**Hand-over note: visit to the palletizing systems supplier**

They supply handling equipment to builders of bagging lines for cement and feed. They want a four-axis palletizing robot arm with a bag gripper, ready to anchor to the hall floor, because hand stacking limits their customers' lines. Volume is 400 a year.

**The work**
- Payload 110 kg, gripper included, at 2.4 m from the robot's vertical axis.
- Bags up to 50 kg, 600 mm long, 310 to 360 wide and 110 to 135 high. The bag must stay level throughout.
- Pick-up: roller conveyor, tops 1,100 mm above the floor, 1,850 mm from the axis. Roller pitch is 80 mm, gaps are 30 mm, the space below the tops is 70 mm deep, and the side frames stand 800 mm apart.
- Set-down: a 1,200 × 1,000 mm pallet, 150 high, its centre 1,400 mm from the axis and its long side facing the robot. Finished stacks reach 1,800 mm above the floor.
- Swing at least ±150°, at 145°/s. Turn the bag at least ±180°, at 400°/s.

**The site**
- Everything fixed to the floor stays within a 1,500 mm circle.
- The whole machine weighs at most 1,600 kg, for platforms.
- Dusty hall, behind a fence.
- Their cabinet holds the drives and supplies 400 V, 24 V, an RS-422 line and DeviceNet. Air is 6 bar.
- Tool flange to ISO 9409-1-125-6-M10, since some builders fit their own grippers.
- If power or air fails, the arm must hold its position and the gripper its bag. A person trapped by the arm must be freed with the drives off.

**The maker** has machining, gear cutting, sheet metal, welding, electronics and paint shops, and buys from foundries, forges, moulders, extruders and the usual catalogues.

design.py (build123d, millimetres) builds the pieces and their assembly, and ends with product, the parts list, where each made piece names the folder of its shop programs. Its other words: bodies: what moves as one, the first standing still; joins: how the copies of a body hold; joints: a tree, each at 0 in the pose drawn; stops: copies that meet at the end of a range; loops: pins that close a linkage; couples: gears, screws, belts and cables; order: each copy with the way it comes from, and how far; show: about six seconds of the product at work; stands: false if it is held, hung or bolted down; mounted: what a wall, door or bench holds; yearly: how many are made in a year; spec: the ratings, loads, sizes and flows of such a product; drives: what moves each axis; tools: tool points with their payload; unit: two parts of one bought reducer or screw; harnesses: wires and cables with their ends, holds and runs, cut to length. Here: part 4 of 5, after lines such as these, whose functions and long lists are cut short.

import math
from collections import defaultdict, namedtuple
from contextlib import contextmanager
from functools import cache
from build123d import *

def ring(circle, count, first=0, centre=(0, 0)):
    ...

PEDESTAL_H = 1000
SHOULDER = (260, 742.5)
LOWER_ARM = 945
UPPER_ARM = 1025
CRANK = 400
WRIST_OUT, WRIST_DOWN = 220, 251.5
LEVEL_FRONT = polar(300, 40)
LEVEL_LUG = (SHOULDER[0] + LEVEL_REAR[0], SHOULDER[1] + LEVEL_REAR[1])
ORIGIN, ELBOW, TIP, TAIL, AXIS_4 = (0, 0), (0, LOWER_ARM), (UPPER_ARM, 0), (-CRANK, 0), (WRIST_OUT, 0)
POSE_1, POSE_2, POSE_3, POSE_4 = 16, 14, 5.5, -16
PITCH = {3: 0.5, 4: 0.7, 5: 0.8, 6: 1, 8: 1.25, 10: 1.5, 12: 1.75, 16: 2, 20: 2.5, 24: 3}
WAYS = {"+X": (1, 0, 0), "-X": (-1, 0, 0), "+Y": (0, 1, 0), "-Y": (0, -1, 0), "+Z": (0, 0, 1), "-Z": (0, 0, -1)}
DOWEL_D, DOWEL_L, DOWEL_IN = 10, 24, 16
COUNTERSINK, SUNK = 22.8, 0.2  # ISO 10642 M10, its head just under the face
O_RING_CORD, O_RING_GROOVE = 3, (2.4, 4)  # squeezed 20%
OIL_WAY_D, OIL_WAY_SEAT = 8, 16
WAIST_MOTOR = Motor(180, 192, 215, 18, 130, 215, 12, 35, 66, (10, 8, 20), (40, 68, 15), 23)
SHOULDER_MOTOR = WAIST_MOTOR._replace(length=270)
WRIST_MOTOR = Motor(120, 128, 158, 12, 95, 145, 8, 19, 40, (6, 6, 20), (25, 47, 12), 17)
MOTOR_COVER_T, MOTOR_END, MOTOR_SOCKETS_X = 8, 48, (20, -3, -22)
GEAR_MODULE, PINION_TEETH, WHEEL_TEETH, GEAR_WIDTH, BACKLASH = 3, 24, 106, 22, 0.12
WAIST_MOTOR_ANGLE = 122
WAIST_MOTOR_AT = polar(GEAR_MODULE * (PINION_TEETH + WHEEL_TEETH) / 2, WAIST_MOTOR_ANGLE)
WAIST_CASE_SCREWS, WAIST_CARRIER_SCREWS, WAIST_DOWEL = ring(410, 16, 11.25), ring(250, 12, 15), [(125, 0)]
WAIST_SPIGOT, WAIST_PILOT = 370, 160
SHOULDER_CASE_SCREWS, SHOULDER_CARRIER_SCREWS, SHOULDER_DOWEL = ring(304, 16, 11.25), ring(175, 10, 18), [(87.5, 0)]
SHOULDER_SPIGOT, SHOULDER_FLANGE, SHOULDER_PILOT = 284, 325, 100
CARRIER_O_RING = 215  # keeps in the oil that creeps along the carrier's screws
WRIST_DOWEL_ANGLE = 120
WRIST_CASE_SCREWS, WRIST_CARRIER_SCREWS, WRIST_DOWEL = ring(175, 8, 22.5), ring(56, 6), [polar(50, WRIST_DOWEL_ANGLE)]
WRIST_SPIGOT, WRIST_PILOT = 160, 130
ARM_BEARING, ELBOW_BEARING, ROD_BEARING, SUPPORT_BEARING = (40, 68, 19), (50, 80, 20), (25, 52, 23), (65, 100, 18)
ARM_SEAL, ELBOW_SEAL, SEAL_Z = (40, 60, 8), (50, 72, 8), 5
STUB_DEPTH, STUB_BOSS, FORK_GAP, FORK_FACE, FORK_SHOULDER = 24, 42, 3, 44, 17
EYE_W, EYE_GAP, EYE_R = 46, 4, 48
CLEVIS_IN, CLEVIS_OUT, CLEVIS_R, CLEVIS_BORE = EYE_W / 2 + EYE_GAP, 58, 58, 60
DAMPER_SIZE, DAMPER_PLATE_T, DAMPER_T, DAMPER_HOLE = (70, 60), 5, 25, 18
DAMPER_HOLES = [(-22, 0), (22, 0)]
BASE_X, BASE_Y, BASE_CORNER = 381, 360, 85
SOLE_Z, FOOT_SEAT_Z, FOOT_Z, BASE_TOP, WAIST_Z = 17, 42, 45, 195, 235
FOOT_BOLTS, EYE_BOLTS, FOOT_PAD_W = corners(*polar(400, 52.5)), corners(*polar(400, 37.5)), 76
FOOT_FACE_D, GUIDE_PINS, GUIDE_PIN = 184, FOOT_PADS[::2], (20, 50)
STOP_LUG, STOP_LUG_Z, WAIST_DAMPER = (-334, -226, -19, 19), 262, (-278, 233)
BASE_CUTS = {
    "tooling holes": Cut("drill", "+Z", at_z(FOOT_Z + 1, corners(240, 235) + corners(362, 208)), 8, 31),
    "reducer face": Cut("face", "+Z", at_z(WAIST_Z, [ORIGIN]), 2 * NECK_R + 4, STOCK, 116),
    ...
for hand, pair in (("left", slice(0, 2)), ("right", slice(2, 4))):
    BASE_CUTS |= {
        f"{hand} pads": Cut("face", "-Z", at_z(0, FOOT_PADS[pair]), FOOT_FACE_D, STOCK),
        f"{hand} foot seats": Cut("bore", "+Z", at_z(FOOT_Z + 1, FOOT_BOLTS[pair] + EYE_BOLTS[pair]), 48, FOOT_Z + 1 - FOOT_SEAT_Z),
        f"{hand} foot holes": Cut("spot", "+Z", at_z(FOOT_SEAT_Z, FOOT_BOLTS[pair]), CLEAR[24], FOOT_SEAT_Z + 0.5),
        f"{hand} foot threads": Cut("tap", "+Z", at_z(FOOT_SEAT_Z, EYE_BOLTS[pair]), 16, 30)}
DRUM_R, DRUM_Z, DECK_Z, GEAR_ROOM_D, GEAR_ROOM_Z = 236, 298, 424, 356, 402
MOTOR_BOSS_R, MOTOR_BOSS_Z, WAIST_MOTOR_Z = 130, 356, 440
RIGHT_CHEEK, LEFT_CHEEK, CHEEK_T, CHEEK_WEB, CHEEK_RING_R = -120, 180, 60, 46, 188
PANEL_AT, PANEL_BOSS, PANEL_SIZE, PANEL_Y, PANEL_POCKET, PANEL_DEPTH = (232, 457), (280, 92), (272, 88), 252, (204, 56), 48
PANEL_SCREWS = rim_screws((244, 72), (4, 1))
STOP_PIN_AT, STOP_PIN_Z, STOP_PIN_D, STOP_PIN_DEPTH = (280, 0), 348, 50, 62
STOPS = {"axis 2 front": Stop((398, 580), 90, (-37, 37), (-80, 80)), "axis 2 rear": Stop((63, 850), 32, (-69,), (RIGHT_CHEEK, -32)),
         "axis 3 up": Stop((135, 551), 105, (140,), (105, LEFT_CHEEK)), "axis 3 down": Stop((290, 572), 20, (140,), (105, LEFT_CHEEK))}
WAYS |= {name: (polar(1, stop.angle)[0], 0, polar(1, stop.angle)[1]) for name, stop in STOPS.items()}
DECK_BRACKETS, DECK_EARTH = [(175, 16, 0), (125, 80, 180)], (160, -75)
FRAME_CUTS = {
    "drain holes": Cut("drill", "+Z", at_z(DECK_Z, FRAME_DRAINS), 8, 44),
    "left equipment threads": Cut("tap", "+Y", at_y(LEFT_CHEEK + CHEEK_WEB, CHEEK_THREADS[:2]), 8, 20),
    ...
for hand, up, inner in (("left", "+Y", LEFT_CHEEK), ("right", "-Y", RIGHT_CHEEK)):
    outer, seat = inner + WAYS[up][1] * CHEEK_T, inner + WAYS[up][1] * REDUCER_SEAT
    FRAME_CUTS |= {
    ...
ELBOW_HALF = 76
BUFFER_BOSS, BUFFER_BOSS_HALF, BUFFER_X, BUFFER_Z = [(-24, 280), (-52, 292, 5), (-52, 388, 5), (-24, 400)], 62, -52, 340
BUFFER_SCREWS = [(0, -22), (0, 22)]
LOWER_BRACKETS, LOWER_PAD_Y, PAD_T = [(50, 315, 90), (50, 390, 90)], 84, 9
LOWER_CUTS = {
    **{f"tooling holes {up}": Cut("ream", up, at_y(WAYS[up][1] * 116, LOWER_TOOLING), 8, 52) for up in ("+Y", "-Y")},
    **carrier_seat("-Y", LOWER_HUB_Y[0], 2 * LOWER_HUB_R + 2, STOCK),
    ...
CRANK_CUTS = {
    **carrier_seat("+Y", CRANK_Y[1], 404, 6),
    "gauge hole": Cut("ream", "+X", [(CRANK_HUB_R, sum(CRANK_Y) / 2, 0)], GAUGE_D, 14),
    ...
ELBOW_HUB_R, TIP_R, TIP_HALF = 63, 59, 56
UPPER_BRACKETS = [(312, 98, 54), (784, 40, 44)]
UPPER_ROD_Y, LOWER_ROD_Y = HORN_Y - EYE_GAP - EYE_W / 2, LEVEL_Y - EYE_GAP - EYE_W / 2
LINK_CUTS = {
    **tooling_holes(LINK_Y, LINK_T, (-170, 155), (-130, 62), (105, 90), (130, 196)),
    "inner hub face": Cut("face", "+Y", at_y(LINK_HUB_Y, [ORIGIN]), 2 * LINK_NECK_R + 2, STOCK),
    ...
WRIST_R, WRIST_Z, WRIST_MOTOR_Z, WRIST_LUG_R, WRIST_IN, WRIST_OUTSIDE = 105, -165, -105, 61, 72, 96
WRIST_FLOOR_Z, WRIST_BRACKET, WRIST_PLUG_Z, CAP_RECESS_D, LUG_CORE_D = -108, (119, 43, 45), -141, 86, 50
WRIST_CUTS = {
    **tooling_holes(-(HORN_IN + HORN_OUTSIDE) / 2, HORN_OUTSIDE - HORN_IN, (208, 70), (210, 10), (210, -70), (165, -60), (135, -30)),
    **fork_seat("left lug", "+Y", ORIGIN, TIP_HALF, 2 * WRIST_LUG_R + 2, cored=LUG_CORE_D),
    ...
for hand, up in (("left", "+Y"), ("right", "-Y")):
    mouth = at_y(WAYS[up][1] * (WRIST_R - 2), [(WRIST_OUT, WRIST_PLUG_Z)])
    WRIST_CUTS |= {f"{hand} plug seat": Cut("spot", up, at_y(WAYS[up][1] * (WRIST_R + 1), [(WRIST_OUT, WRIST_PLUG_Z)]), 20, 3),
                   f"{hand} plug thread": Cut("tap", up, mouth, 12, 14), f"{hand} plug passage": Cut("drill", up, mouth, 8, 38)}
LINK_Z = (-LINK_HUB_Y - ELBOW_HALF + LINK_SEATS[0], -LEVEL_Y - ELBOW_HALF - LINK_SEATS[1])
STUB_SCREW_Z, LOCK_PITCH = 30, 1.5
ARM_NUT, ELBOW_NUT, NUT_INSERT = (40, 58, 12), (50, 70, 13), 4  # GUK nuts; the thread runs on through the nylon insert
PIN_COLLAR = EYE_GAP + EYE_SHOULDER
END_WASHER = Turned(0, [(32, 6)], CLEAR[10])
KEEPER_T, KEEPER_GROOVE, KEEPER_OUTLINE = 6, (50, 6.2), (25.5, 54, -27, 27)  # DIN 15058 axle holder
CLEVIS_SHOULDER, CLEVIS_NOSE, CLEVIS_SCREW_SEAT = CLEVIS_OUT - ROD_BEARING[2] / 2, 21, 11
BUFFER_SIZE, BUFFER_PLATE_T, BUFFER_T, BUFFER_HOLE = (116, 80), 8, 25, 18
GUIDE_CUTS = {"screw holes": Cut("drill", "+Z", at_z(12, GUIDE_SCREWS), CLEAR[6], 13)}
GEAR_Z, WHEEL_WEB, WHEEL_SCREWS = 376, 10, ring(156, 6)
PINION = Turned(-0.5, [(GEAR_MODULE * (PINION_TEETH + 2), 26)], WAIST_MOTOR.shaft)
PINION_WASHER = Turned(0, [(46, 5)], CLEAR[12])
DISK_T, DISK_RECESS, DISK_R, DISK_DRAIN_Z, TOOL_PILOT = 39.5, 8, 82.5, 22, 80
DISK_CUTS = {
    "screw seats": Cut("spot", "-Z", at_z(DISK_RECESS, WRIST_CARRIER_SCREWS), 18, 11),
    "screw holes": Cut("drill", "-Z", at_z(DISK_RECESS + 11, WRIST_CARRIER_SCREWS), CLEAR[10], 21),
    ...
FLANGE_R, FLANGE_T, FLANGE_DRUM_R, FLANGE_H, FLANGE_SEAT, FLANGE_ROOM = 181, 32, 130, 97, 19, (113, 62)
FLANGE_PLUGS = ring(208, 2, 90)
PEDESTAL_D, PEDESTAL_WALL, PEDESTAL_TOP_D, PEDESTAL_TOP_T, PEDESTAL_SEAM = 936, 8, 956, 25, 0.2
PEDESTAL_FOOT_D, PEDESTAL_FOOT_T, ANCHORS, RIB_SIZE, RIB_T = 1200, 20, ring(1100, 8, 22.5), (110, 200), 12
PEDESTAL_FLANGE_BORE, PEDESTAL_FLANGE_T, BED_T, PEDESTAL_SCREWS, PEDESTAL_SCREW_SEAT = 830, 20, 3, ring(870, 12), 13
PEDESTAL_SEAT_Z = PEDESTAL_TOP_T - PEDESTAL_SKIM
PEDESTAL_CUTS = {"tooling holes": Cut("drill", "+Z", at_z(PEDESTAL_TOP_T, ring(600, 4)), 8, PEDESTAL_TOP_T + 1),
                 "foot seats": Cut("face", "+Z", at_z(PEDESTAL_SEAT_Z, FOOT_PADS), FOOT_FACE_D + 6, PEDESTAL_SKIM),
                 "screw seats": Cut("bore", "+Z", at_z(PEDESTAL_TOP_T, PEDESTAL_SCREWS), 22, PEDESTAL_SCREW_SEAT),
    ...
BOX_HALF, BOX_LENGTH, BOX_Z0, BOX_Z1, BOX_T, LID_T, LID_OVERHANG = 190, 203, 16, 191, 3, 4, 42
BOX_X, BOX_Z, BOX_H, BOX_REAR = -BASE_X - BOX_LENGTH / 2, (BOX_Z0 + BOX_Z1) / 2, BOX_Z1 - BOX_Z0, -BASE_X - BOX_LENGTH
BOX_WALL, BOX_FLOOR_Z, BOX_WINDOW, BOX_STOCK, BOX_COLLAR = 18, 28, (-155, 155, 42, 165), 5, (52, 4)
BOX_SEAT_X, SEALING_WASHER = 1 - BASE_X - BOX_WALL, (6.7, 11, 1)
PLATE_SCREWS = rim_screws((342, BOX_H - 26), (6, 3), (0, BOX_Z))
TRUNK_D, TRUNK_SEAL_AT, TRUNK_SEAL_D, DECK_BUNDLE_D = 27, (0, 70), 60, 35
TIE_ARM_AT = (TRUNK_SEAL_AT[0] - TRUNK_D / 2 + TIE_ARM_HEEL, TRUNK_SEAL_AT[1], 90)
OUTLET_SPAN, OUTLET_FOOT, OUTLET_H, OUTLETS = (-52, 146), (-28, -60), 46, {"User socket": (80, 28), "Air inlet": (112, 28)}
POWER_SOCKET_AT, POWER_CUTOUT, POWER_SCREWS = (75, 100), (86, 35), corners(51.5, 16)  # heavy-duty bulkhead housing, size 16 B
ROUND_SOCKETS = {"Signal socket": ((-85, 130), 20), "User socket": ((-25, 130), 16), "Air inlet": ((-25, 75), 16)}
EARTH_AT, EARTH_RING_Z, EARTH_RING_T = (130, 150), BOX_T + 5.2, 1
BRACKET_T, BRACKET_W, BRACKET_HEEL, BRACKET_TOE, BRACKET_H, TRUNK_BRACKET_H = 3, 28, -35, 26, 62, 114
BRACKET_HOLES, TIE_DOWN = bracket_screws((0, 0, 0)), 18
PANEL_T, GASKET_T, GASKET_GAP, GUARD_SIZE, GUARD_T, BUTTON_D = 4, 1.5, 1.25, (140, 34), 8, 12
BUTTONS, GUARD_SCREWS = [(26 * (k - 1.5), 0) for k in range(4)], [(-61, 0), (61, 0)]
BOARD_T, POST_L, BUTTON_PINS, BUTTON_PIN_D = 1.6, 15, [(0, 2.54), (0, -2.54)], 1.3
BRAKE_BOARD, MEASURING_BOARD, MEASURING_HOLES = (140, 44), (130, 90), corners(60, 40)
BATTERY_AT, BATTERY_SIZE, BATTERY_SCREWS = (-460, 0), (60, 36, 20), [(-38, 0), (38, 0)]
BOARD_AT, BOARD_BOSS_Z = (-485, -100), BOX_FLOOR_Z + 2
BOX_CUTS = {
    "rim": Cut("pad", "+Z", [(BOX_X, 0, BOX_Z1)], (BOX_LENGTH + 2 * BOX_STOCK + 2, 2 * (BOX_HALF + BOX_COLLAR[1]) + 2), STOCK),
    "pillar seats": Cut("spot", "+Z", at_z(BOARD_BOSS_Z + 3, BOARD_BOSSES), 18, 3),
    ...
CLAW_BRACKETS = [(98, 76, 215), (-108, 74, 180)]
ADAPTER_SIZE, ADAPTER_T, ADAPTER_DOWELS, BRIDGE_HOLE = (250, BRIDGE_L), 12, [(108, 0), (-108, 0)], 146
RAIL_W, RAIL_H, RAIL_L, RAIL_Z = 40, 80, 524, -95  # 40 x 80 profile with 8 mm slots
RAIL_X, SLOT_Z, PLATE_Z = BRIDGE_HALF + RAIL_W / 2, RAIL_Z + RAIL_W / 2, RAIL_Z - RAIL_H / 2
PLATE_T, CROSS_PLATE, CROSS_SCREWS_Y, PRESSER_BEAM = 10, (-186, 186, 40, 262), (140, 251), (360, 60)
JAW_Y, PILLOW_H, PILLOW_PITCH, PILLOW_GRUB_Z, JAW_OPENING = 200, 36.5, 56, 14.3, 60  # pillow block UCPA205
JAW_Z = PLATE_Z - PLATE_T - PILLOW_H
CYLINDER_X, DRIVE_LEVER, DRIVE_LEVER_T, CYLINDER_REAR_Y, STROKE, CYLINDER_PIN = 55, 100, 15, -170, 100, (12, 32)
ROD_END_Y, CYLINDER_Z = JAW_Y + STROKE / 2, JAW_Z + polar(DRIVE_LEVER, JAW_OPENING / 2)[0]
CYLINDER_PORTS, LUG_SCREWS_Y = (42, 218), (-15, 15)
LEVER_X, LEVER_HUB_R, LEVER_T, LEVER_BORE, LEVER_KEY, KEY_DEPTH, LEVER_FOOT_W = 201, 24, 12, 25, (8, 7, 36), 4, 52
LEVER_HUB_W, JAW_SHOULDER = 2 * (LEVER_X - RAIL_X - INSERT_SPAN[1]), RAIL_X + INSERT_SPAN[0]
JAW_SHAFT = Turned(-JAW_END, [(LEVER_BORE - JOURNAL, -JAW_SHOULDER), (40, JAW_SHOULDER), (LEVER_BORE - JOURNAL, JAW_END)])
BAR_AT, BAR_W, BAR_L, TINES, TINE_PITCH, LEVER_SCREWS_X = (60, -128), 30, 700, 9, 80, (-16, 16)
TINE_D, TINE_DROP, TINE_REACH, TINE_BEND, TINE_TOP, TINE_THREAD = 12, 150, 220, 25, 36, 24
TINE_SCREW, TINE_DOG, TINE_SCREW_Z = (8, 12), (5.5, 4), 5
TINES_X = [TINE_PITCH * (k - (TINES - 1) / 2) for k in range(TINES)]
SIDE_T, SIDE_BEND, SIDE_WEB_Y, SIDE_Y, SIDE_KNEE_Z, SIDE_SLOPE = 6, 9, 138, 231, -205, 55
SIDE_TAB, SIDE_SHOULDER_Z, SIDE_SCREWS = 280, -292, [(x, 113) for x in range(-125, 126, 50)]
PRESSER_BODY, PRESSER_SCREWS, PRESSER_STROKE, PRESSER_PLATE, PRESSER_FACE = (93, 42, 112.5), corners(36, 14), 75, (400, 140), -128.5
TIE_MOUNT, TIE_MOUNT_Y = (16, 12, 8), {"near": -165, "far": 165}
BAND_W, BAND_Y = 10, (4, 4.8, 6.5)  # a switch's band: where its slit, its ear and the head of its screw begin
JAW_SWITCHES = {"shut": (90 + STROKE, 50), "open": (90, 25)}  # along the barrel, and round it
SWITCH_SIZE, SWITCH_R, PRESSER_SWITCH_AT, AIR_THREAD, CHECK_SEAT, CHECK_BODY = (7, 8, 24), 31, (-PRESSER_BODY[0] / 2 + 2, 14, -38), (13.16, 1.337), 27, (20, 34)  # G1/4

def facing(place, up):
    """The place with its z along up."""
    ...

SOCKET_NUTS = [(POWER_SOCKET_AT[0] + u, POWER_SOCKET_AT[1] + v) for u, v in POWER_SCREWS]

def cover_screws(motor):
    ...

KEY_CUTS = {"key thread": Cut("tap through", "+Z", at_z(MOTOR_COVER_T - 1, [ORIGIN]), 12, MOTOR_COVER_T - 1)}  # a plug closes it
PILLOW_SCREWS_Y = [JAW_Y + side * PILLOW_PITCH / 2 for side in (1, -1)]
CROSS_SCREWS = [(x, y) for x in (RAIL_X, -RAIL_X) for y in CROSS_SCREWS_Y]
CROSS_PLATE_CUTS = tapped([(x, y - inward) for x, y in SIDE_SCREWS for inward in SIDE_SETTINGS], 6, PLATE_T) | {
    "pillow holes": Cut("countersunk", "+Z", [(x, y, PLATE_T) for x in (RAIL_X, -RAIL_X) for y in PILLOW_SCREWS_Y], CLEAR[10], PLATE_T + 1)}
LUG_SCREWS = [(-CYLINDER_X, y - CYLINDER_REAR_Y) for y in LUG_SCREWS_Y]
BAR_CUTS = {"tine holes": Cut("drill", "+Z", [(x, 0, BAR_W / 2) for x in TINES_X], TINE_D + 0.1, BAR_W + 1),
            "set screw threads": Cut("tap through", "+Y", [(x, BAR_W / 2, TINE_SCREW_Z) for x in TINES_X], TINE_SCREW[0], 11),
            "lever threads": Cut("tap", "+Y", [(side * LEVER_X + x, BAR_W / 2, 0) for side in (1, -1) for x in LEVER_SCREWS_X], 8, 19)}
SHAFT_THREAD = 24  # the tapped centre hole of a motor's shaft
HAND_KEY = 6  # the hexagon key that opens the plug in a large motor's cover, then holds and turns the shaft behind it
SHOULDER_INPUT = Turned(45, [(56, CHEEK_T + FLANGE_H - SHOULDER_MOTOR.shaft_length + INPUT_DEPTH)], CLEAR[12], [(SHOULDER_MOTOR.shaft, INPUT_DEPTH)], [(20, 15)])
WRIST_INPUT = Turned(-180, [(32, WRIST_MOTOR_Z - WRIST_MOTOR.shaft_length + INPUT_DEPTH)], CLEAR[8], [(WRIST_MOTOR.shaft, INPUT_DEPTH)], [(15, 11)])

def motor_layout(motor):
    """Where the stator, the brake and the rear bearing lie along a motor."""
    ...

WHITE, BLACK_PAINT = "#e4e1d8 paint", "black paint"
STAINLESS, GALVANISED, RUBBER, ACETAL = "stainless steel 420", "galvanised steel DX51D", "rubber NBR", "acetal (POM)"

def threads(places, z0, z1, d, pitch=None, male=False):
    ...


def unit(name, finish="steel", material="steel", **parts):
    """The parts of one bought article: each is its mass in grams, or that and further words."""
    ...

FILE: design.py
def motor_unit(kind, motor, rating, grams):
    shares = {"stator": (0.37, {"finish": "copper"}), "rotor": (0.22, threads([ORIGIN], -motor.shaft_length, SHAFT_THREAD - motor.shaft_length, motor.screw)),
              "brake": (0.13, {}), "resolver": (0.01, {}), "bearing": (0.01, {}),
              "housing": (0.25, {"finish": WHITE, **threads(cover_screws(motor), motor.length, motor.length - 14, 5)})}
    return unit(f"AC servo motor 400 V {rating}, 1.6 N m/A, 4000 rpm at most, with shaft seal, resolver, thermistor, 24 V brake and {HAND_KEY} mm hexagon socket in the shaft's rear end", **{f"{kind} motor {part}": (round(grams * share), words) for part, (share, words) in shares.items()})


# Cap screws are class 12.9; all but the earth screws go in with thread-locking compound, which is left out of the joins
SCREWS = [(3, 6), (3, 20), (4, 10), (5, 12), (5, 16), (5, 25), (6, 16), (6, 20), (6, 30), (8, 20), (8, 22), (8, 25), (8, 30), (8, 40), (10, 20), (10, 30), (10, 40), (10, 90),
          (12, 25), (12, 35), (12, 40), (12, 50), (12, 70), (12, 90), (12, 110), (16, 55), (16, 120)]
PAINTED_OVER = [(5, 16), (6, 16), (8, 40), (12, 35), (12, 50), (12, 90)]
SPIGOTS = {"Waist": WAIST_SPIGOT, "Shoulder": SHOULDER_SPIGOT, "Wrist": WRIST_SPIGOT, "Motor": WAIST_MOTOR.spigot, "Wrist motor": WRIST_MOTOR.spigot}
O_RINGS = {f"{name} O-ring": spigot - 2 * O_RING_GROOVE[0] for name, spigot in SPIGOTS.items()} | {"Carrier O-ring": CARRIER_O_RING - O_RING_CORD, "Drain O-ring": OIL_WAY_SEAT - 2 * O_RING_CORD}
BOUGHT = {
    **{f"Screw M{size}x{length}": {"bought": f"ISO4762 M{size}x{length}"} | ({"finish": WHITE} if (size, length) in PAINTED_OVER else {}) for size, length in SCREWS},
    **{name: {"bought": f"ORING {bore:g}x{O_RING_CORD}"} for name, bore in O_RINGS.items()},
    "Button screw": {"bought": "ISO7380 M6x12"}, "Foot bolt": {"bought": "ISO4017 M24x70", "finish": "blackened steel"}, "Foot washer": {"bought": "ISO7089 M24"},
    "Set screw M6": {"bought": "ISO4026 M6x6"}, "Clinch nut M4": {"bought": "CLINCH M4"}, "Clinch nut M6": {"bought": "CLINCH M6"}, "Guide washer": {"bought": "ISO7089 M6"},
    "Tine lock nut": {"bought": "ISO7040 M12"}, "Earth nut": {"bought": "ISO4032 M6"}, "Dowel": {"bought": "ISO2338 10x24"}, "Guide pin": {"bought": "ISO2338 20x50"},
    "Long button screw": {"bought": "ISO7380 M6x16"}, "Countersunk screw": {"bought": "ISO10642 M10x20"}, "Pin clip": {"bought": "DIN6799 10"},
    **unit("hardened diamond locating pin, head 20 x 22, shank 12 n6", Diamond_pin=45),
    **unit("hardened diamond locating pin, head 9.97 x 8, shank 10 p6", Carrier_diamond_pin=13),
    **unit("steel-filled epoxy chocking resin", "black plastic", "resin", Resin_bed=1300),
    **unit("bonded sealing washer M6", "zinc steel", Sealing_washer=0.5),
    **unit("headed clevis pin 12 x 32, grooved for a clip", "zinc steel", Cylinder_pin=38),
    **unit("PTFE-lined wrapped bush 12x14x15", Pivot_bush=4.6),
    **unit("dog-point set screw DIN 915 M8x12", "blackened steel", Tine_screw=(3, threads([ORIGIN], 0, TINE_DOG[1] - TINE_SCREW[1], TINE_SCREW[0], male=True))),
    **motor_unit("Waist", WAIST_MOTOR, "4.5 kW, 18 N m at 2400 rpm", 21000),
    **motor_unit("Shoulder", SHOULDER_MOTOR, "5.5 kW, 26 N m at stall and 21.2 N m at 2500 rpm", 27000),
    **motor_unit("Wrist", WRIST_MOTOR, "1.8 kW, 6 N m at 2900 rpm", 7500),
    **unit("hollow cycloidal reducer RV-320C, 35.61:1", WHITE, Waist_case=27000, Waist_carrier=(49500, threads(WAIST_CARRIER_SCREWS, WAIST_Z, WAIST_Z + 32, 16)),
           Waist_input=(5000, {"finish": "steel", **threads(WHEEL_SCREWS, GEAR_Z, GEAR_Z - 19, 8)})),
    **unit("cycloidal reducer RV-320E, 185:1", WHITE, Shoulder_case=15000, Shoulder_carrier=29300, Shoulder_input=(1200, {"finish": "steel"})),
    **unit("cycloidal reducer RV-40E, 57:1", WHITE, Wrist_case=3500, Wrist_input=(300, {"finish": "steel"}),
           Wrist_carrier=(5800, threads(WRIST_CARRIER_SCREWS, DISK_T - WRIST_DOWN, DISK_T - WRIST_DOWN + 24, 10))),
    **unit("tapered roller bearing 32008 X", Arm_bearing_inner=180, Arm_bearing_outer=95),
    **unit("tapered roller bearing 32010 X", Elbow_bearing_inner=245, Elbow_bearing_outer=125),
    **unit("sealed spherical roller bearing BS2-2205-2RS", Rod_bearing_inner=150, Rod_bearing_outer=110),
    **unit("ball bearing 6013-2RS C4", Support_bearing_inner=250, Support_bearing_outer=190),
    **unit("radial shaft seal 40x60x8 NBR", "black rubber", RUBBER, Arm_seal=18),
    **unit("radial shaft seal 50x72x8 NBR", "black rubber", RUBBER, Elbow_seal=25),
    **unit("radial shaft seal 110x130x12 NBR", "black rubber", RUBBER, Deck_seal=70),
    **unit("bearing nut with nylon locking insert, GUK M40x1.5", Arm_lock_nut=(85, threads([ORIGIN], 0, ARM_NUT[2], ARM_NUT[0], LOCK_PITCH))),
    **unit("bearing nut with nylon locking insert, GUK M50x1.5", Elbow_lock_nut=(135, threads([ORIGIN], 0, ELBOW_NUT[2], ELBOW_NUT[0], LOCK_PITCH))),
    **unit("socket plug M12 with pre-applied thread seal", "blackened steel", Drain_plug=(7, threads([ORIGIN], 0, -10, 12, male=True))),
    **unit("oil plug M12 with captive sealing washer", "blackened steel", Oil_plug=(18, threads([ORIGIN], 0, -11, 12, male=True))),
    **unit("eye bolt DIN 580 M16", "zinc steel", Eye_bolt=(280, threads([ORIGIN], 0, -27, 16, male=True))),
    **unit("parallel key DIN 6885 A 8x7x36", Key=15),
    **unit("slot nut M8 for 8 mm slots", "zinc steel", Slot_nut=(12, threads([ORIGIN], -4.3, -11.4, 8))),
    **unit("push-in cable tie mount for 8 mm slots", "black plastic", "PA6", Tie_mount=1.6),
    **unit("heavy-duty bulkhead connector IP67 with flange gasket, 400 V, 12 poles of 40 A, 8 of 16 A and earth", "grey paint", "aluminium", Power_socket=220),
    **{name: unit(article, "nickel", "brass", Socket=(45, threads([ORIGIN], 0, -16, ROUND_SOCKETS[name][1], 1.5, True)))["Socket"] for name, article in (
        ("Signal socket", "M17 panel connector IP67, 8 poles"), ("User socket", "M12 panel connector IP67, 8 poles"), ("Air inlet", "sealed bulkhead push-in fitting for 8 mm hose"))},
    **unit("panel nut M20x1.5", "nickel", "brass", Panel_nut_M20=(6, threads([ORIGIN], 0, 4, 20, 1.5))),
    **unit("panel nut M16x1.5", "nickel", "brass", Panel_nut_M16=(4, threads([ORIGIN], 0, 4, 16, 1.5))),
    **unit("panel nut M12x1", "nickel", "brass", Button_nut=(1.3, threads([ORIGIN], 0, 3, BUTTON_D, 1))),
    **unit("push button 12 mm IP67, 72 V 2 A, with board pins", "black plastic", "brass", Push_button=(9, threads([ORIGIN], 0, -PANEL_T - POST_L, BUTTON_D, 1, True))),
    **unit("hexagon spacer M3x15, tapped through", "brass", "brass", Board_post=(2, threads([ORIGIN], 0, POST_L, 3))),
    **unit("hexagon spacer M3x15, male and female", "brass", "brass",
           Board_pillar=(3, {"threads": threads([ORIGIN], 0, -6, 3, male=True)["threads"] + threads([ORIGIN], POST_L, POST_L - 8, 3)["threads"]})),
    **unit("lithium primary battery pack 7.2 V 2.6 Ah with fuse and lead", "blue plastic", "ABS", Battery=70),
    **unit("split multi-cable compression grommet 40 mm, IP67", "black rubber", RUBBER, Grommet=25),
    **unit("split multi-cable compression grommet 60 mm, IP67", "black rubber", RUBBER, Trunk_seal=70),
    **unit("pillow block bearing UCPA205", BLACK_PAINT, Pillow_insert=(200, {"threads": [{"male": False, "d": 6, "pitch": PITCH[6], "from": [18, 0, PILLOW_GRUB_Z], "to": [12.5, 0, PILLOW_GRUB_Z]}]}),
           Pillow_block=(600, threads([(0, y - JAW_Y) for y in PILLOW_SCREWS_Y], PILLOW_H, PILLOW_H - 15, 10))),
    **unit("pneumatic cylinder 50 x 100 with end cushions, clevises, throttle tee and two 24 V PNP position sensors, 6 bar", "aluminium",
           Cylinder_barrel=(950, {"threads": [{"male": False, "d": AIR_THREAD[0], "pitch": AIR_THREAD[1], "from": [0, CHECK_SEAT, CYLINDER_PORTS[0]], "to": [0, CHECK_SEAT - 12, CYLINDER_PORTS[0]]}]}),
           Cylinder_rod=(650, {"finish": "chrome"}),
           Jaw_switch=(12, {"finish": "black plastic", "threads": [{"male": False, "d": 3, "pitch": PITCH[3], "from": [SWITCH_R, BAND_Y[0], 0], "to": [SWITCH_R, 0, 0]}]})),
    **unit("pilot-operated check valve G1/4 with exhaust throttle and hand release, 10 bar", "nickel", "brass", Check_valve=(60, threads([ORIGIN], 0, -9, *AIR_THREAD, male=True))),
    **unit("guided pneumatic cylinder 25 x 75 with a 24 V PNP position sensor, 6 bar", "aluminium", "aluminium", Presser_switch=(2, {"finish": "black plastic"}),
           Presser_cylinder=(850, threads(PRESSER_SCREWS, 0, -13, 6)),
           Presser_slide=(550, threads(PRESSER_SCREWS, PRESSER_FACE, PRESSER_FACE + 10, 6))),
    **unit("valve terminal with DeviceNet node, five M8 inputs, pressure switch, three detented double-solenoid 5/2 valves, inlet check valve, lockable hand dump valve and silencers, 24 V 6 W",
           "#2c4a70 plastic", "aluminium", Valve_block=900, Pressure_switch=(45, {"finish": "white plastic"})),
}

# ================================================================ where each link stands
ON_BASE = Pos(0, 0, PEDESTAL_H) * Rot(0, 0, 180)
ON_FRAME = ON_BASE * Rot(0, 0, POSE_1)
ON_SHOULDER = ON_FRAME * Pos(SHOULDER[0], 0, SHOULDER[1])
ON_LOWER = ON_SHOULDER * Rot(0, POSE_2, 0)
ON_CRANK = ON_SHOULDER * Rot(0, POSE_3, 0)
ON_LINK = ON_LOWER * Pos(0, 0, LOWER_ARM) * Rot(0, -POSE_2, 0)
ON_UPPER = ON_LINK * Rot(0, POSE_3, 0)
ON_WRIST = ON_UPPER * Pos(UPPER_ARM, 0, 0) * Rot(0, -POSE_3, 0)
ON_AXIS_4 = ON_WRIST * Pos(WRIST_OUT, 0, 0)
ON_CLAW = ON_AXIS_4 * Pos(0, 0, -WRIST_DOWN) * Rot(0, 0, POSE_4)
ON_PARALLEL_ROD = ON_CRANK * Pos(-CRANK, 0, 0) * Rot(0, POSE_2 - POSE_3, 0)
ON_LOWER_ROD = ON_FRAME * Pos(LEVEL_LUG[0], LOWER_ROD_Y, LEVEL_LUG[1]) * Rot(0, POSE_2, 0)
ON_UPPER_ROD = ON_LINK * Pos(LEVEL_FRONT[0], UPPER_ROD_Y, LEVEL_FRONT[1]) * Rot(0, 90 + POSE_3, 0)
ON_CHEEK = {2: ON_SHOULDER * facing((0, RIGHT_CHEEK, 0), "-Y"), 3: ON_SHOULDER * facing((0, LEFT_CHEEK, 0), "+Y")}
ON_MOTOR = {1: ON_FRAME * Pos(*WAIST_MOTOR_AT, WAIST_MOTOR_Z) * Rot(0, 0, WAIST_MOTOR_ANGLE), 2: ON_CHEEK[2] * Pos(0, 0, CHEEK_T + FLANGE_H),
            3: ON_CHEEK[3] * Pos(0, 0, CHEEK_T + FLANGE_H) * Rot(0, 0, 180), 4: ON_AXIS_4 * Pos(0, 0, WRIST_MOTOR_Z) * Rot(0, 0, 90)}
MOTORS = {1: ("Waist", WAIST_MOTOR), 2: ("Shoulder", SHOULDER_MOTOR), 3: ("Shoulder", SHOULDER_MOTOR), 4: ("Wrist", WRIST_MOTOR)}
ON_PLATE = ON_BASE * facing((BOX_REAR - GASKET_GAP - BOX_T, 0, 0), "+X")
ON_BOARD = ON_BASE * Pos(*BOARD_AT, BOARD_BOSS_Z + POST_L) * Rot(0, 0, 90)
ON_LID = ON_BASE * Pos(BOX_X, 0, BOX_Z1 + GASKET_GAP)
ON_OUTLET_BRACKET = ON_MOTOR[4] * Pos(0, 0, WRIST_MOTOR.length + GASKET_GAP + MOTOR_COVER_T)
ON_OUTLET = {name: ON_OUTLET_BRACKET * facing((x, OUTLET_FOOT[1], z), "-Y") for name, (x, z) in OUTLETS.items()}
ON_PANEL = ON_FRAME * facing((PANEL_AT[0], PANEL_Y + GASKET_GAP, PANEL_AT[1]), "+Y")
ON_JAW_SIDE = {"near": ON_CLAW, "far": ON_CLAW * Rot(0, 0, 180)}
ON_CYLINDER = {side: place * facing((CYLINDER_X, CYLINDER_REAR_Y, CYLINDER_Z), "+Y") * Rot(0, 0, 180) for side, place in ON_JAW_SIDE.items()}
ON_CHECK_VALVE = {side: place * facing((0, CHECK_SEAT, CYLINDER_PORTS[0]), "+Y") for side, place in ON_CYLINDER.items()}
ON_SWITCH = {(side, move): place * Pos(0, 0, z) * Rot(0, 0, angle) for side, place in ON_CYLINDER.items() for move, (z, angle) in JAW_SWITCHES.items()}
ON_TIE_MOUNT = {side: ON_CLAW * Pos(-RAIL_X, y, RAIL_Z + RAIL_H / 2) for side, y in TIE_MOUNT_Y.items()}
ON_PRESSER = ON_CLAW * Pos(0, 0, PLATE_Z - PLATE_T)
ON_VALVES = ON_CLAW * Rot(0, 0, 180) * Pos(RAIL_X + RAIL_W / 2, 0, SLOT_Z)
FLIP = Rot(180, 0, 0)

# ================================================================ the copies, in the order of assembly
PLACES, BODIES, JOINS, ORDER, BRACKETS, EARTH_SCREWS = defaultdict(list), defaultdict(list), [], [], {}, {}
open_steps = [ORDER]


def point(place, x=0, y=0, z=0):
    return [round(v, 3) for v in (place * Pos(x, y, z)).position]


def way(place, x=0, y=0, z=1):
    return [round(v, 6) for v in (place * Pos(x, y, z)).position - place.position]


def spots(place, points, z=0):
    return [place * Pos(u, v, z) for u, v in points]


def mouths(place, cut, above=0):
    return [place * facing(mouth, cut.up) * Pos(0, 0, above) for mouth in cut.places]


def fit_together(parts, travel, along=None, **words):
    """One step: (piece, body, place) copies come in along the first place's z unless another way is given."""
    names = []
    for piece, body, place in parts:
        PLACES[piece].append(place)
        names.append(f"{piece}-{len(PLACES[piece])}")
        BODIES[body].append(names[-1])
    open_steps[-1].append({"put": names, **(words or ({"from": along or way(parts[0][2]), "travel": travel} if open_steps[-1] else {}))})
    return names


def fit(piece, body, places, travel=60, along=None, into=None, join="press", **words):
    names = fit_together([(piece, body, place) for place in (places if isinstance(places, list) else [places])], travel, along, **words)
    JOINS.extend([name, into, join] for name in names if into)
    return names[0]


def screws(size, length, body, places, depth=0):
    fit(f"Screw M{size}x{length}", body, places, length + depth + 10)


def bearing(kind, place, inner, outer, travel=60, along=None):
    """inner and outer are (body, the copy that the ring is seated in)."""
    rings = fit_together([(f"{kind} bearing inner", inner[0], place), (f"{kind} bearing outer", outer[0], place)], travel, along)
    JOINS.extend([name, seat, "press"] for name, seat in zip(rings, (inner[1], outer[1])) if seat)
    return rings


@contextmanager
def bench(name, along=None, travel=0, **words):
    """What is built aside, and then comes in as one."""
    open_steps.append([])
    yield
    steps = open_steps.pop()
    open_steps[-1] += [{"group": name, "steps": steps}, {"put": [f"@{name}"], **(words or {"from": along, "travel": travel})}]


def fit_motor(axis, body):
    (kind, motor), place, rotor = MOTORS[axis], ON_MOTOR[axis], f"rotor {axis}"
    stator, brake, bulkhead = motor_layout(motor)
    prefix = "Wrist motor" if kind == "Wrist" else "Motor"
    with bench(f"motor {axis}", way(place), 120):
        inside = [("housing", body, 0), ("rotor", rotor, 0), ("stator", body, 0), ("brake", body, brake[0]), ("bearing", body, stator[0] - 6 - motor.bearing[2]),
                  ("bearing", body, bulkhead), ("resolver", body, bulkhead + motor.bearing[2])]
        fit_together([(f"{kind} motor {part}", carrier, place * Pos(0, 0, z)) for part, carrier, z in inside], 0)
        fit(f"{prefix} O-ring", body, place * Pos(0, 0, -4.5) * FLIP, 80)
        fit(f"{prefix} gasket", body, place * Pos(0, 0, motor.length))
        fit(f"{prefix} cover", body, place * Pos(0, 0, motor.length + GASKET_GAP))
        screws(5, 16, body, spots(place, cover_screws(motor)[:2 if axis == 4 else 4], motor.length + GASKET_GAP + MOTOR_COVER_T - 4))
        if axis != 4:
            fit("Oil plug", body, mouths(place * Pos(0, 0, motor.length + GASKET_GAP), KEY_CUTS["key thread"]))
        if axis == 1:
            nose = place * Pos(0, 0, PINION.start - motor.shaft_length) * FLIP
            fit("Waist pinion", rotor, place * Pos(0, 0, -motor.shaft_length), along=way(nose))
            fit("Pinion washer", rotor, nose)
            screws(12, 25, rotor, nose * Pos(0, 0, PINION_WASHER.outside[0][1]))
        else:
            shape, flange, length = (WRIST_INPUT, WRIST_MOTOR_Z, 40) if axis == 4 else (SHOULDER_INPUT, CHEEK_T + FLANGE_H, 50)
            fit(f"{kind} input", rotor, place * Pos(0, 0, -flange), along=way(place, z=-1))
            screws(motor.screw, length, rotor, place * Pos(0, 0, shape.start + shape.back[0][1] - flange) * FLIP, shape.back[0][1])
    screws(motor.screw, 25 if kind == "Wrist" else 35, body, spots(place, ring(motor.circle, 4, 45), motor.flange))


def fit_damper(body, place, **words):
    with bench(f"damper {len(PLACES['Damper plate']) + 1}", way(place), 40, **words):
        backing = fit("Damper plate", body, place)
        fit("Damper pad", body, place * Pos(0, 0, DAMPER_PLATE_T), into=backing, join="glue")
    screws(6, 16, body, spots(place, DAMPER_HOLES, DAMPER_PLATE_T), DAMPER_T)


def fit_bracket(name, piece, body, place, **words):
    BRACKETS[name] = fit(piece, body, place, 40, **words), place
    screws(5, 12, body, spots(place, BRACKET_HOLES, BRACKET_T))


def fit_arm_bracket(name, body, link, x, y, z, heading, path):
    place = link * facing((x, y, z), "-Y") * Rot(0, 0, heading)
    with bench(f"{name} bracket", path=[way(link, *move) for move in path]):
        BRACKETS[name] = fit("Arm bracket", body, place), place
        fit("Clinch nut M6", body, spots(place, BRACKET_HOLES, BRACKET_T), 70, into=BRACKETS[name][0])
    screws(6, 16, body, spots(place * FLIP, BRACKET_HOLES, PAD_T))


def fit_arm_pivot(centre, half, up, fork_body, fork, shaft="Stub shaft"):
    """One side of the elbow or the wrist pivot: stub shaft, seal, tapered roller bearing, lock nut and cap."""
    place = ON_UPPER * facing((centre[0], WAYS[up][1] * half, centre[1]), up)
    stub = fit(shaft, "upper arm", place, 90)
    kind, size, length = ("Arm", ARM_BEARING, 70 if centre == TIP else 110) if shaft == "Stub shaft" else ("Elbow", ELBOW_BEARING, 90)
    screws(12, length, "upper arm", place * Pos(0, 0, STUB_SCREW_Z), 100)
    fit(f"{kind} seal", fork_body, place * Pos(0, 0, SEAL_Z), 140, into=fork)
    bearing(kind, place * Pos(0, 0, FORK_SHOULDER), ("upper arm", stub), (fork_body, fork), 130)
    fit(f"{kind} lock nut", "upper arm", place * Pos(0, 0, FORK_SHOULDER + size[2]), 110)
    if shaft == "Stub shaft":
        fit("Arm cap", fork_body, place * Pos(0, 0, FORK_FACE), 30, into=fork)
    return place


def close_eye(place, body, rod_body, rod, travel=30):
    seat = PIN_COLLAR + ROD_BEARING[2]
    fit("End washer", body, place * Pos(0, 0, seat), travel)
    screws(10, 90, body, place * Pos(0, 0, seat + END_WASHER.outside[0][1]))
    fit("Eye cap", rod_body, place * Pos(0, 0, EYE_GAP + EYE_W), travel, into=rod)


def build_pedestal():
    foot = fit("Pedestal foot", "base", Pos())
    drum = fit("Pedestal drum", "base", Pos(0, 0, PEDESTAL_FOOT_T) * Rot(0, 0, 90), into=foot, join="weld")  # MIG fillets
    for angle in range(45, 360, 90):
        place = Rot(0, 0, angle) * facing((PEDESTAL_D / 2, RIB_T / 2, PEDESTAL_FOOT_T), "-Y")
        JOINS.append([fit("Pedestal rib", "base", place, along=way(place, 1, 0, 0), travel=150, into=foot, join="weld"), drum, "weld"])
    top = ON_BASE * Pos(0, 0, -PEDESTAL_SEAT_Z)
    flange = fit("Pedestal flange", "base", top * Pos(0, 0, -BED_T - PEDESTAL_FLANGE_T), into=drum, join="weld")
    fit("Resin bed", "base", top * Pos(0, 0, -BED_T), into=flange, join="glue", in_place="poured")
    seat, (round_pin, diamond_pin) = fit("Pedestal top", "base", top), spots(top, GUIDE_PINS)
    screws(12, 40, "base", mouths(top, PEDESTAL_CUTS["screw holes"]), PEDESTAL_SCREW_SEAT)
    fit("Guide pin", "base", round_pin, into=seat)
    fit("Diamond pin", "base", diamond_pin * Pos(0, 0, PEDESTAL_SEAT_Z) * Rot(0, 0, 45), into=seat)

def build_waist():
    down = way(ON_BASE, z=-1)
    fit("Frame", "frame", ON_FRAME)
    with bench("waist reducer", down, 220):
        wheel = ON_FRAME * Rot(0, 0, WAIST_MOTOR_ANGLE + 180 / WHEEL_TEETH)
        fit_together([("Waist case", "frame", ON_FRAME), ("Waist carrier", "base", ON_BASE), ("Waist input", "waist wheel", wheel)], 0)
        fit("Waist O-ring", "frame", ON_FRAME * Pos(0, 0, 312), 130)
        fit("Waist wheel", "waist wheel", wheel * Pos(0, 0, GEAR_Z))
        screws(8, 25, "waist wheel", spots(wheel, WHEEL_SCREWS, GEAR_Z + WHEEL_WEB))
    screws(12, 50, "frame", mouths(ON_FRAME, FRAME_CUTS["waist threads"], 28))
    fit("Stop pin", "frame", ON_FRAME * Pos(*STOP_PIN_AT, STOP_PIN_Z), 80, down)
    screws(12, 35, "frame", mouths(ON_FRAME, FRAME_CUTS["stop pin screw hole"]), 40)
    with bench("base", down, 80):
        base = fit("Base", "base", ON_BASE)
        fit("Carrier diamond pin", "base", mouths(ON_BASE, BASE_CUTS["reducer dowel"]), into=base)
        fit("Eye bolt", "base", [place * Rot(0, 0, 45) for place in spots(ON_BASE, EYE_BOLTS, FOOT_SEAT_Z)])
        fit("Drain O-ring", "base", mouths(ON_BASE, BASE_CUTS["oil way seat"], O_RING_CORD / 2 - O_RING_GROOVE[0]))
        fit("Drain plug", "base", mouths(ON_BASE, BASE_CUTS["drain thread"], -1))
        for up in ("+Y", "-Y"):
            fit_damper("base", ON_BASE * facing((WAIST_DAMPER[0], WAYS[up][1] * STOP_LUG[3], WAIST_DAMPER[1]), up))
    screws(16, 55, "base", mouths(ON_BASE, BASE_CUTS["reducer screw seats"], -3), 200)
    fit("Deck seal", "frame", ON_FRAME * Pos(0, 0, DECK_Z - 3) * FLIP, along=way(ON_FRAME), into="Frame-1")
    fit("Cable guide", "frame", ON_FRAME * Pos(0, 0, DECK_Z))
    washers = mouths(ON_FRAME * Pos(0, 0, DECK_Z), GUIDE_CUTS["screw holes"])
    fit("Guide washer", "frame", washers)
    screws(6, 20, "frame", [place * Pos(0, 0, 1.6) for place in washers])
    for cut in ("fill plug thread", "plug thread"):
        fit("Oil plug", "frame", mouths(ON_FRAME, FRAME_CUTS[cut]))
    EARTH_SCREWS["frame"] = fit("Button screw", "frame", mouths(ON_FRAME, FRAME_CUTS["earth thread"], EARTH_RING_T))
    for name, piece, (x, y, heading) in zip(("deck", "cheek"), ("Trunk bracket", "Cable bracket"), DECK_BRACKETS):
        fit_bracket(name, piece, "frame", ON_FRAME * Pos(x, y, DECK_Z) * Rot(0, 0, heading), path=[way(ON_FRAME, z=5), way(ON_FRAME, 0, -20, 0), way(ON_FRAME, z=560)])
    for name, stop in STOPS.items():
        for y in stop.dampers:
            fit_damper("frame", ON_FRAME * facing((stop.seat[0], y, stop.seat[1]), name))


def build_connector_box():
    with bench("connector box", way(ON_BASE, -1, 0, 0), 120):
        box, battery = fit("Connector box", "base", ON_BASE), ON_BASE * Pos(*BATTERY_AT, BOX_FLOOR_Z)
        fit("Trunk seal", "base", ON_BASE * facing((-BASE_X - BOX_WALL, *TRUNK_SEAL_AT), "+X"), 220, way(ON_BASE, -1, 0, 0), box)
        fit("Board pillar", "base", spots(ON_BOARD, MEASURING_HOLES, -POST_L), 200)
        fit("Measuring board", "base", ON_BOARD, 200)
        screws(3, 6, "base", spots(ON_BOARD, MEASURING_HOLES, BOARD_T))
        fit("Battery", "base", battery, 200)
        screws(4, 10, "base", spots(battery, BATTERY_SCREWS, 4))
        fit_bracket("base", "Tie arm", "base", ON_BASE * facing((-BASE_X, *TIE_ARM_AT[:2]), "+X") * Rot(0, 0, TIE_ARM_AT[2]))
    *seats, earth = mouths(ON_BASE, BOX_CUTS["washer seats"], -BOX_CUTS["washer seats"].depth)
    fit("Sealing washer", "base", [*seats, earth], 40)
    screws(6, 30, "base", [seat * Pos(0, 0, SEALING_WASHER[2]) for seat in seats])
    EARTH_SCREWS["base"] = fit("Screw M6x30", "base", earth * Pos(0, 0, SEALING_WASHER[2] + EARTH_RING_T))
    fit("Plate gasket", "base", ON_PLATE * Pos(0, 0, BOX_T + GASKET_GAP - GASKET_T), along=way(ON_PLATE, z=-1))
    with bench("connector plate", way(ON_PLATE, z=-1), 80):
        fit("Clinch nut M4", "base", spots(ON_PLATE, SOCKET_NUTS, BOX_T), into=fit("Connector plate", "base", ON_PLATE))
        power = ON_PLATE * Pos(*POWER_SOCKET_AT) * FLIP
        fit("Power socket", "base", power)
        screws(4, 10, "base", spots(power, POWER_SCREWS, 4))
        for name, (at, thread) in ROUND_SOCKETS.items():
            fit(name, "base", ON_PLATE * Pos(*at) * FLIP)
            fit(f"Panel nut M{thread}", "base", ON_PLATE * Pos(*at, BOX_T))
        screws(6, 20, "base", ON_PLATE * Pos(*EARTH_AT) * FLIP)
        for z in (BOX_T, EARTH_RING_Z + EARTH_RING_T):
            fit("Earth nut", "base", ON_PLATE * Pos(*EARTH_AT, z))
    fit("Button screw", "base", [place * FLIP for place in spots(ON_PLATE, PLATE_SCREWS)])


def build_shoulder():
    with bench("lower arm and crank", way(ON_FRAME), 450):
        arm = fit("Lower arm", "lower arm", ON_LOWER)
        fit("Carrier diamond pin", "lower arm", mouths(ON_LOWER, LOWER_CUTS["carrier dowel"]), into=arm)
        fit("Carrier O-ring", "lower arm", mouths(ON_LOWER, LOWER_CUTS["carrier groove"], O_RING_CORD / 2 - O_RING_GROOVE[0]))
        for name, (x, z, heading) in zip(("lower foot", "lower middle"), LOWER_BRACKETS):
            fit_arm_bracket(name, "lower arm", ON_LOWER, x, LOWER_PAD_Y, z, heading, [(0, -20, 0), (-14, 0, 545 - z), (0, 160, 0)])
        buffer = ON_LOWER * facing((BUFFER_X, 0, BUFFER_Z), "-X")
        fit("Buffer pad", "lower arm", buffer * Pos(0, 0, BUFFER_PLATE_T), into=fit("Buffer plate", "lower arm", buffer), join="glue")
        screws(8, 25, "lower arm", spots(buffer, BUFFER_SCREWS, BUFFER_PLATE_T), BUFFER_T)
        with bench("crank", way(ON_CRANK, 0, 1, 0), 220):
            crank = fit("Crank", "crank", ON_CRANK)
            journal = fit("Support journal", "crank", mouths(ON_CRANK, CRANK_CUTS["journal seat"]), into=crank)
            bearing("Support", mouths(ON_LOWER, LOWER_CUTS["support bearing seat"])[0] * FLIP, ("crank", journal), ("lower arm", None))
            fit("Carrier diamond pin", "crank", mouths(ON_CRANK, CRANK_CUTS["carrier dowel"]), into=crank)
            fit("Carrier O-ring", "crank", mouths(ON_CRANK, CRANK_CUTS["carrier groove"], O_RING_CORD / 2 - O_RING_GROOVE[0]))
    for axis, driven, turn in ((2, "lower arm", -POSE_2), (3, "crank", POSE_3)):
        cheek, flange = ON_CHEEK[axis], ON_CHEEK[axis] * Pos(0, 0, CHEEK_T)
        fit_together([("Shoulder case", "frame", cheek), ("Shoulder carrier", driven, cheek * Rot(0, 0, turn))], 120)
        screws(16, 120, driven, spots(cheek * Rot(0, 0, turn), SHOULDER_CARRIER_SCREWS, 85), 20)
        fit("Shoulder O-ring", "frame", cheek * Pos(0, 0, 69))
        fit("Motor flange", "frame", flange, 80)
        screws(12, 90, "frame", spots(flange, SHOULDER_CASE_SCREWS, FLANGE_T))
        fit("Oil plug", "frame", spots(flange, FLANGE_PLUGS, FLANGE_H))
        fit_motor(axis, "frame")


def build_upper_arm():
    with bench("upper arm", way(ON_LOWER), 200):
        fit("Upper arm", "upper arm", ON_UPPER)
        for name, (x, z, y) in list(zip(("upper root", "upper tip"), UPPER_BRACKETS))[::-1]:
            fit_arm_bracket(name, "upper arm", ON_UPPER, x, y, z, 0, [(0, BRACKET_H / 2 - y, 0), (150 - x, 0, 116 - z), (0, 0, -260)])
    fit_arm_pivot(ORIGIN, ELBOW_HALF, "+Y", "lower arm", "Lower arm-1")
    fit_arm_pivot(ORIGIN, ELBOW_HALF, "-Y", "lower arm", "Lower arm-1", "Link shaft")
    ends = [(ON_CRANK, "crank"), (ON_UPPER, "upper arm")]
    with bench("parallel rod", way(ON_PARALLEL_ROD, -1, 0, 0), 160):
        rod = fit("Parallel rod", "parallel rod", ON_PARALLEL_ROD)
        for k, (link, body) in enumerate(ends, 1):
            eye = link * facing((-CRANK, 0, 0), "-Y")
            bearing("Rod", eye * Pos(0, 0, -ROD_BEARING[2] / 2), (body, f"Clevis pin-{k}"), ("parallel rod", rod))
            fit("Eye ring", "parallel rod", eye * Pos(0, 0, EYE_W / 2), into=rod)
    for link, body in ends:
        lug, far_lug = (link * facing((-CRANK, WAYS[up][1] * CLEVIS_OUT, 0), up) for up in ("-Y", "+Y"))
        for piece, place in (("Clevis pin", lug), ("Clevis spacer", far_lug)):
            with bench(f"{body} {piece.lower()}", way(place), 130):
                fit(piece, body, place)
                fit("Clevis washer", body, place * Pos(0, 0, CLEVIS_IN - CLEVIS_OUT) * FLIP, 70)
                if place is lug:
                    fit("Keeper plate", body, lug, 20, way(lug, 1, 0, 0))
        screws(10, 30, body, far_lug * Pos(0, 0, -CLEVIS_SCREW_SEAT), CLEVIS_SCREW_SEAT)
        screws(8, 20, body, mouths(link, CRANK_CUTS["keeper threads"], KEEPER_T))


def build_wrist():
    down, output = way(ON_WRIST, z=-1), ON_CLAW * Pos(0, 0, WRIST_DOWN)
    with bench("wrist", way(ON_WRIST, 1, 0, 0), 160):
        fit("Wrist housing", "wrist", ON_WRIST)
        with bench("wrist reducer", down, 80):
            fit_together([("Wrist case", "wrist", ON_AXIS_4), ("Wrist carrier", "claw", output)], 0)
            fit("Wrist O-ring", "wrist", ON_AXIS_4 * Pos(0, 0, -157))
        screws(8, 40, "wrist", mouths(ON_WRIST, WRIST_CUTS["reducer threads"], 22))
        with bench("turning disk", down, 40):
            disk = fit("Turning disk", "claw", ON_CLAW)
            fit("Carrier diamond pin", "claw", mouths(ON_CLAW, DISK_CUTS["carrier dowel"])[0] * Rot(0, 0, WRIST_DOWEL_ANGLE), into=disk)
            fit("Dowel", "claw", mouths(ON_CLAW, DISK_CUTS["tool dowel"], -DOWEL_IN), into=disk)
            fit("Drain O-ring", "claw", mouths(ON_CLAW, DISK_CUTS["oil way seat"], O_RING_CORD / 2 - O_RING_GROOVE[0]))
            fit("Drain plug", "claw", mouths(ON_CLAW, DISK_CUTS["drain thread"], -0.5))
        screws(10, 40, "claw", mouths(ON_CLAW, DISK_CUTS["screw holes"]), 20)
        for hand in ("left", "right"):
            fit("Oil plug", "wrist", mouths(ON_WRIST, WRIST_CUTS[f"{hand} plug thread"]))
        fit_bracket("wrist", "Cable bracket", "wrist", ON_WRIST * Pos(*WRIST_BRACKET[:2], WRIST_FLOOR_Z) * Rot(0, 0, WRIST_BRACKET[2]))
        fit_motor(4, "wrist")
        with bench("outlets", path=[way(ON_WRIST, z=10), way(ON_WRIST, 120, 0, 0)]):
            fit("Outlet bracket", "wrist", ON_OUTLET_BRACKET)
            for name, place in ON_OUTLET.items():
                fit(name, "wrist", place)
                fit("Panel nut M16", "wrist", place * Pos(0, 0, -BRACKET_T) * FLIP)
        screws(5, 25, "wrist", spots(ON_OUTLET_BRACKET, cover_screws(WRIST_MOTOR)[2:], BRACKET_T))
    for up in ("+Y", "-Y"):
        fit_arm_pivot(TIP, TIP_HALF, up, "wrist", "Wrist housing-1")


def build_levelling():
    right, shaft = way(ON_LINK, 0, -1, 0), ON_UPPER * facing((0, -ELBOW_HALF, 0), "-Y")
    lug, horn = mouths(ON_FRAME, FRAME_CUTS["levelling pin seat"])[0], mouths(ON_WRIST, WRIST_CUTS["horn pin seat"])[0]
    front, rear = (mouths(ON_LINK, LINK_CUTS[f"{end} pin seat"])[0] for end in ("front", "rear"))

    def hang_rod(piece, place, eyes):
        with bench(piece.lower(), right, 160):
            rod = fit(piece, piece.lower(), place)
            for eye, body, pin in eyes:
                bearing("Rod", eye * Pos(0, 0, PIN_COLLAR), (body, pin), (piece.lower(), rod))

    def fit_pin(body, place):
        fit("Rod pin", body, place)
        fit("Thrust washer", body, place)

    fit_pin("frame", lug)
    fit_pin("wrist", horn)
    hang_rod("Upper rod", ON_UPPER_ROD, [(horn, "wrist", "Rod pin-2"), (front, "link", "Rod pin-3")])
    close_eye(horn, "wrist", "upper rod", "Upper rod-1")
    with bench("link", right, 120):
        link = fit("Link", "link", ON_LINK)
        for pin in (front, rear):
            fit_pin("link", pin)
        for seat in (shaft * Pos(0, 0, LINK_Z[0]) * FLIP, shaft * Pos(0, 0, LINK_Z[1])):
            bearing("Arm", seat, ("upper arm", "Link shaft-1"), ("link", link))
        fit("Link seal", "link", mouths(ON_LINK, LINK_CUTS["inner hub face"]), into=link, join="glue")
    fit("Arm lock nut", "upper arm", shaft * Pos(0, 0, LINK_Z[1] + ARM_BEARING[2]))
    fit("Link cap", "link", mouths(ON_LINK, LINK_CUTS["outer hub face"]), into=link)
    close_eye(front, "link", "upper rod", "Upper rod-1")
    hang_rod("Lower rod", ON_LOWER_ROD, [(lug, "frame", "Rod pin-1"), (rear, "link", "Rod pin-4")])
    close_eye(lug, "frame", "lower rod", "Lower rod-1")
    close_eye(rear, "link", "lower rod", "Lower rod-1")


def build_brake_panel():
    fit("Grommet", "frame", ON_FRAME * facing((PANEL_AT[0], LEFT_CHEEK, PANEL_AT[1]), "+Y"), 30, way(ON_FRAME, 0, -1, 0), "Frame-1")
    fit("Panel gasket", "frame", mouths(ON_FRAME, FRAME_CUTS["panel face"]))
    with bench("brake panel", way(ON_PANEL), 70):
        inside = ON_PANEL * FLIP
        fit("Panel cover", "frame", ON_PANEL)
        fit("Push button", "frame", spots(ON_PANEL, BUTTONS, PANEL_T))
        fit("Button nut", "frame", spots(inside, BUTTONS))
        fit("Button guard", "frame", ON_PANEL * Pos(0, 0, PANEL_T))
        fit("Board post", "frame", spots(inside, GUARD_SCREWS))
        screws(3, 20, "frame", spots(ON_PANEL, GUARD_SCREWS, PANEL_T + GUARD_T))
        board = fit("Brake board", "frame", inside * Pos(0, 0, POST_L))
        screws(3, 6, "frame", spots(inside, GUARD_SCREWS, POST_L + BOARD_T))
        JOINS.extend([f"Push button-{k + 1}", board, "solder"] for k in range(len(BUTTONS)))
    screws(5, 16, "frame", spots(ON_PANEL, PANEL_SCREWS, PANEL_T))


def build_jaw(side):
    half, jaw = ON_JAW_SIDE[side], f"{side} jaw"
    axle = half * facing((0, JAW_Y, JAW_Z), "+X")
    bar = half * Pos(0, JAW_Y + BAR_AT[0], JAW_Z + BAR_AT[1])
    under = half * Pos(0, 0, PLATE_Z - PLATE_T)
    with bench(jaw, path=[way(half, z=-100), way(half, 0, 200, 0)]):
        shaft = fit("Jaw shaft", jaw, axle)
        arm = axle * Pos(0, 0, CYLINDER_X - DRIVE_LEVER_T / 2) * Rot(0, 0, 90 - JAW_OPENING / 2)
        lever = fit("Drive lever", jaw, arm, 200, into=shaft, join="weld")  # MIG fillet on both sides
        fit("Pivot bush", jaw, arm * Pos(DRIVE_LEVER, 0), into=lever)
        for end, turn in ((1, Pos()), (-1, FLIP)):
            out = way(half, end, 0, 0)
            fit_together([("Pillow insert", jaw, axle * turn * Pos(0, 0, RAIL_X)), ("Pillow block", "claw", half * Pos(end * RAIL_X, JAW_Y, JAW_Z))], 100, out)
            fit("Set screw M6", jaw, axle * facing((JAW_SHAFT.outside[0][0] / 2 + 6, 0, end * (RAIL_X + PILLOW_GRUB_Z)), "+X"), 20)
            fit("Key", jaw, axle * facing((LEVER_BORE / 2 - KEY_DEPTH, 0, end * LEVER_X), "+X"), 40)
            fit("Claw lever", jaw, axle * Pos(0, 0, end * LEVER_X), 50, out)
            fit("End washer", jaw, axle * turn * Pos(0, 0, LEVER_X + LEVER_HUB_W / 2))
            screws(10, 20, jaw, axle * turn * Pos(0, 0, LEVER_X + LEVER_HUB_W / 2 + END_WASHER.outside[0][1]))
        with bench(f"{side} cross plate", way(half, 0, -1, 0), 300):
            lug = half * facing((-CYLINDER_X - DRIVE_LEVER_T / 2, -CYLINDER_REAR_Y, PLATE_Z), "+X")
            fit("Cross plate", "claw", under)
            fit("Pivot bush", "claw", lug * Pos(0, CYLINDER_Z - PLATE_Z), into=fit("Cylinder lug", "claw", lug, 40, way(half)))
            screws(8, 20, "claw", [place * FLIP for place in spots(under, LUG_SCREWS)])
            fit("Side plate", "claw", half, along=way(half, z=-1))
            fit("Long button screw", "claw", [place * FLIP for place in spots(under, SIDE_SCREWS, -SIDE_T)], 30)
        fit("Countersunk screw", "claw", mouths(under, CROSS_PLATE_CUTS["pillow holes"], -SUNK))
    screws(8, 22, "claw", [place * FLIP for place in spots(under, CROSS_SCREWS)])
    with bench(f"{side} comb", way(half, z=-1), 80):
        fit("Tine bar", jaw, bar)
        fit("Tine", jaw, [bar * Pos(x, 0, 0) for x in TINES_X], 70, way(half, z=-1))
        fit("Tine screw", jaw, mouths(bar, BAR_CUTS["set screw threads"], TINE_SCREW[1] - TINE_DOG[1] - (BAR_W - TINE_D) / 2), 30)
        fit("Tine lock nut", jaw, [bar * Pos(x, 0, BAR_W / 2) for x in TINES_X])
    screws(8, 30, jaw, mouths(bar, BAR_CUTS["lever threads"], 14))


def fit_tool_adapter():
    with bench("tool adapter", way(ON_CLAW, z=-1), 80):
        adapter = fit("Tool adapter", "claw", ON_CLAW * Pos(0, 0, -ADAPTER_T))
        fit("Centring ring", "claw", ON_CLAW, into=adapter)
        fit("Dowel", "claw", [place * FLIP for place in spots(ON_CLAW, ADAPTER_DOWELS)], into=adapter)
        for name, (x, y, heading) in zip(("claw", "claw rear"), CLAW_BRACKETS):
            fit_bracket(name, "Cable bracket", "claw", ON_CLAW * Pos(x, y) * Rot(0, 0, heading))
    screws(10, 30, "claw", mouths(ON_CLAW, DISK_CUTS["tool threads"], ADAPTER_T))
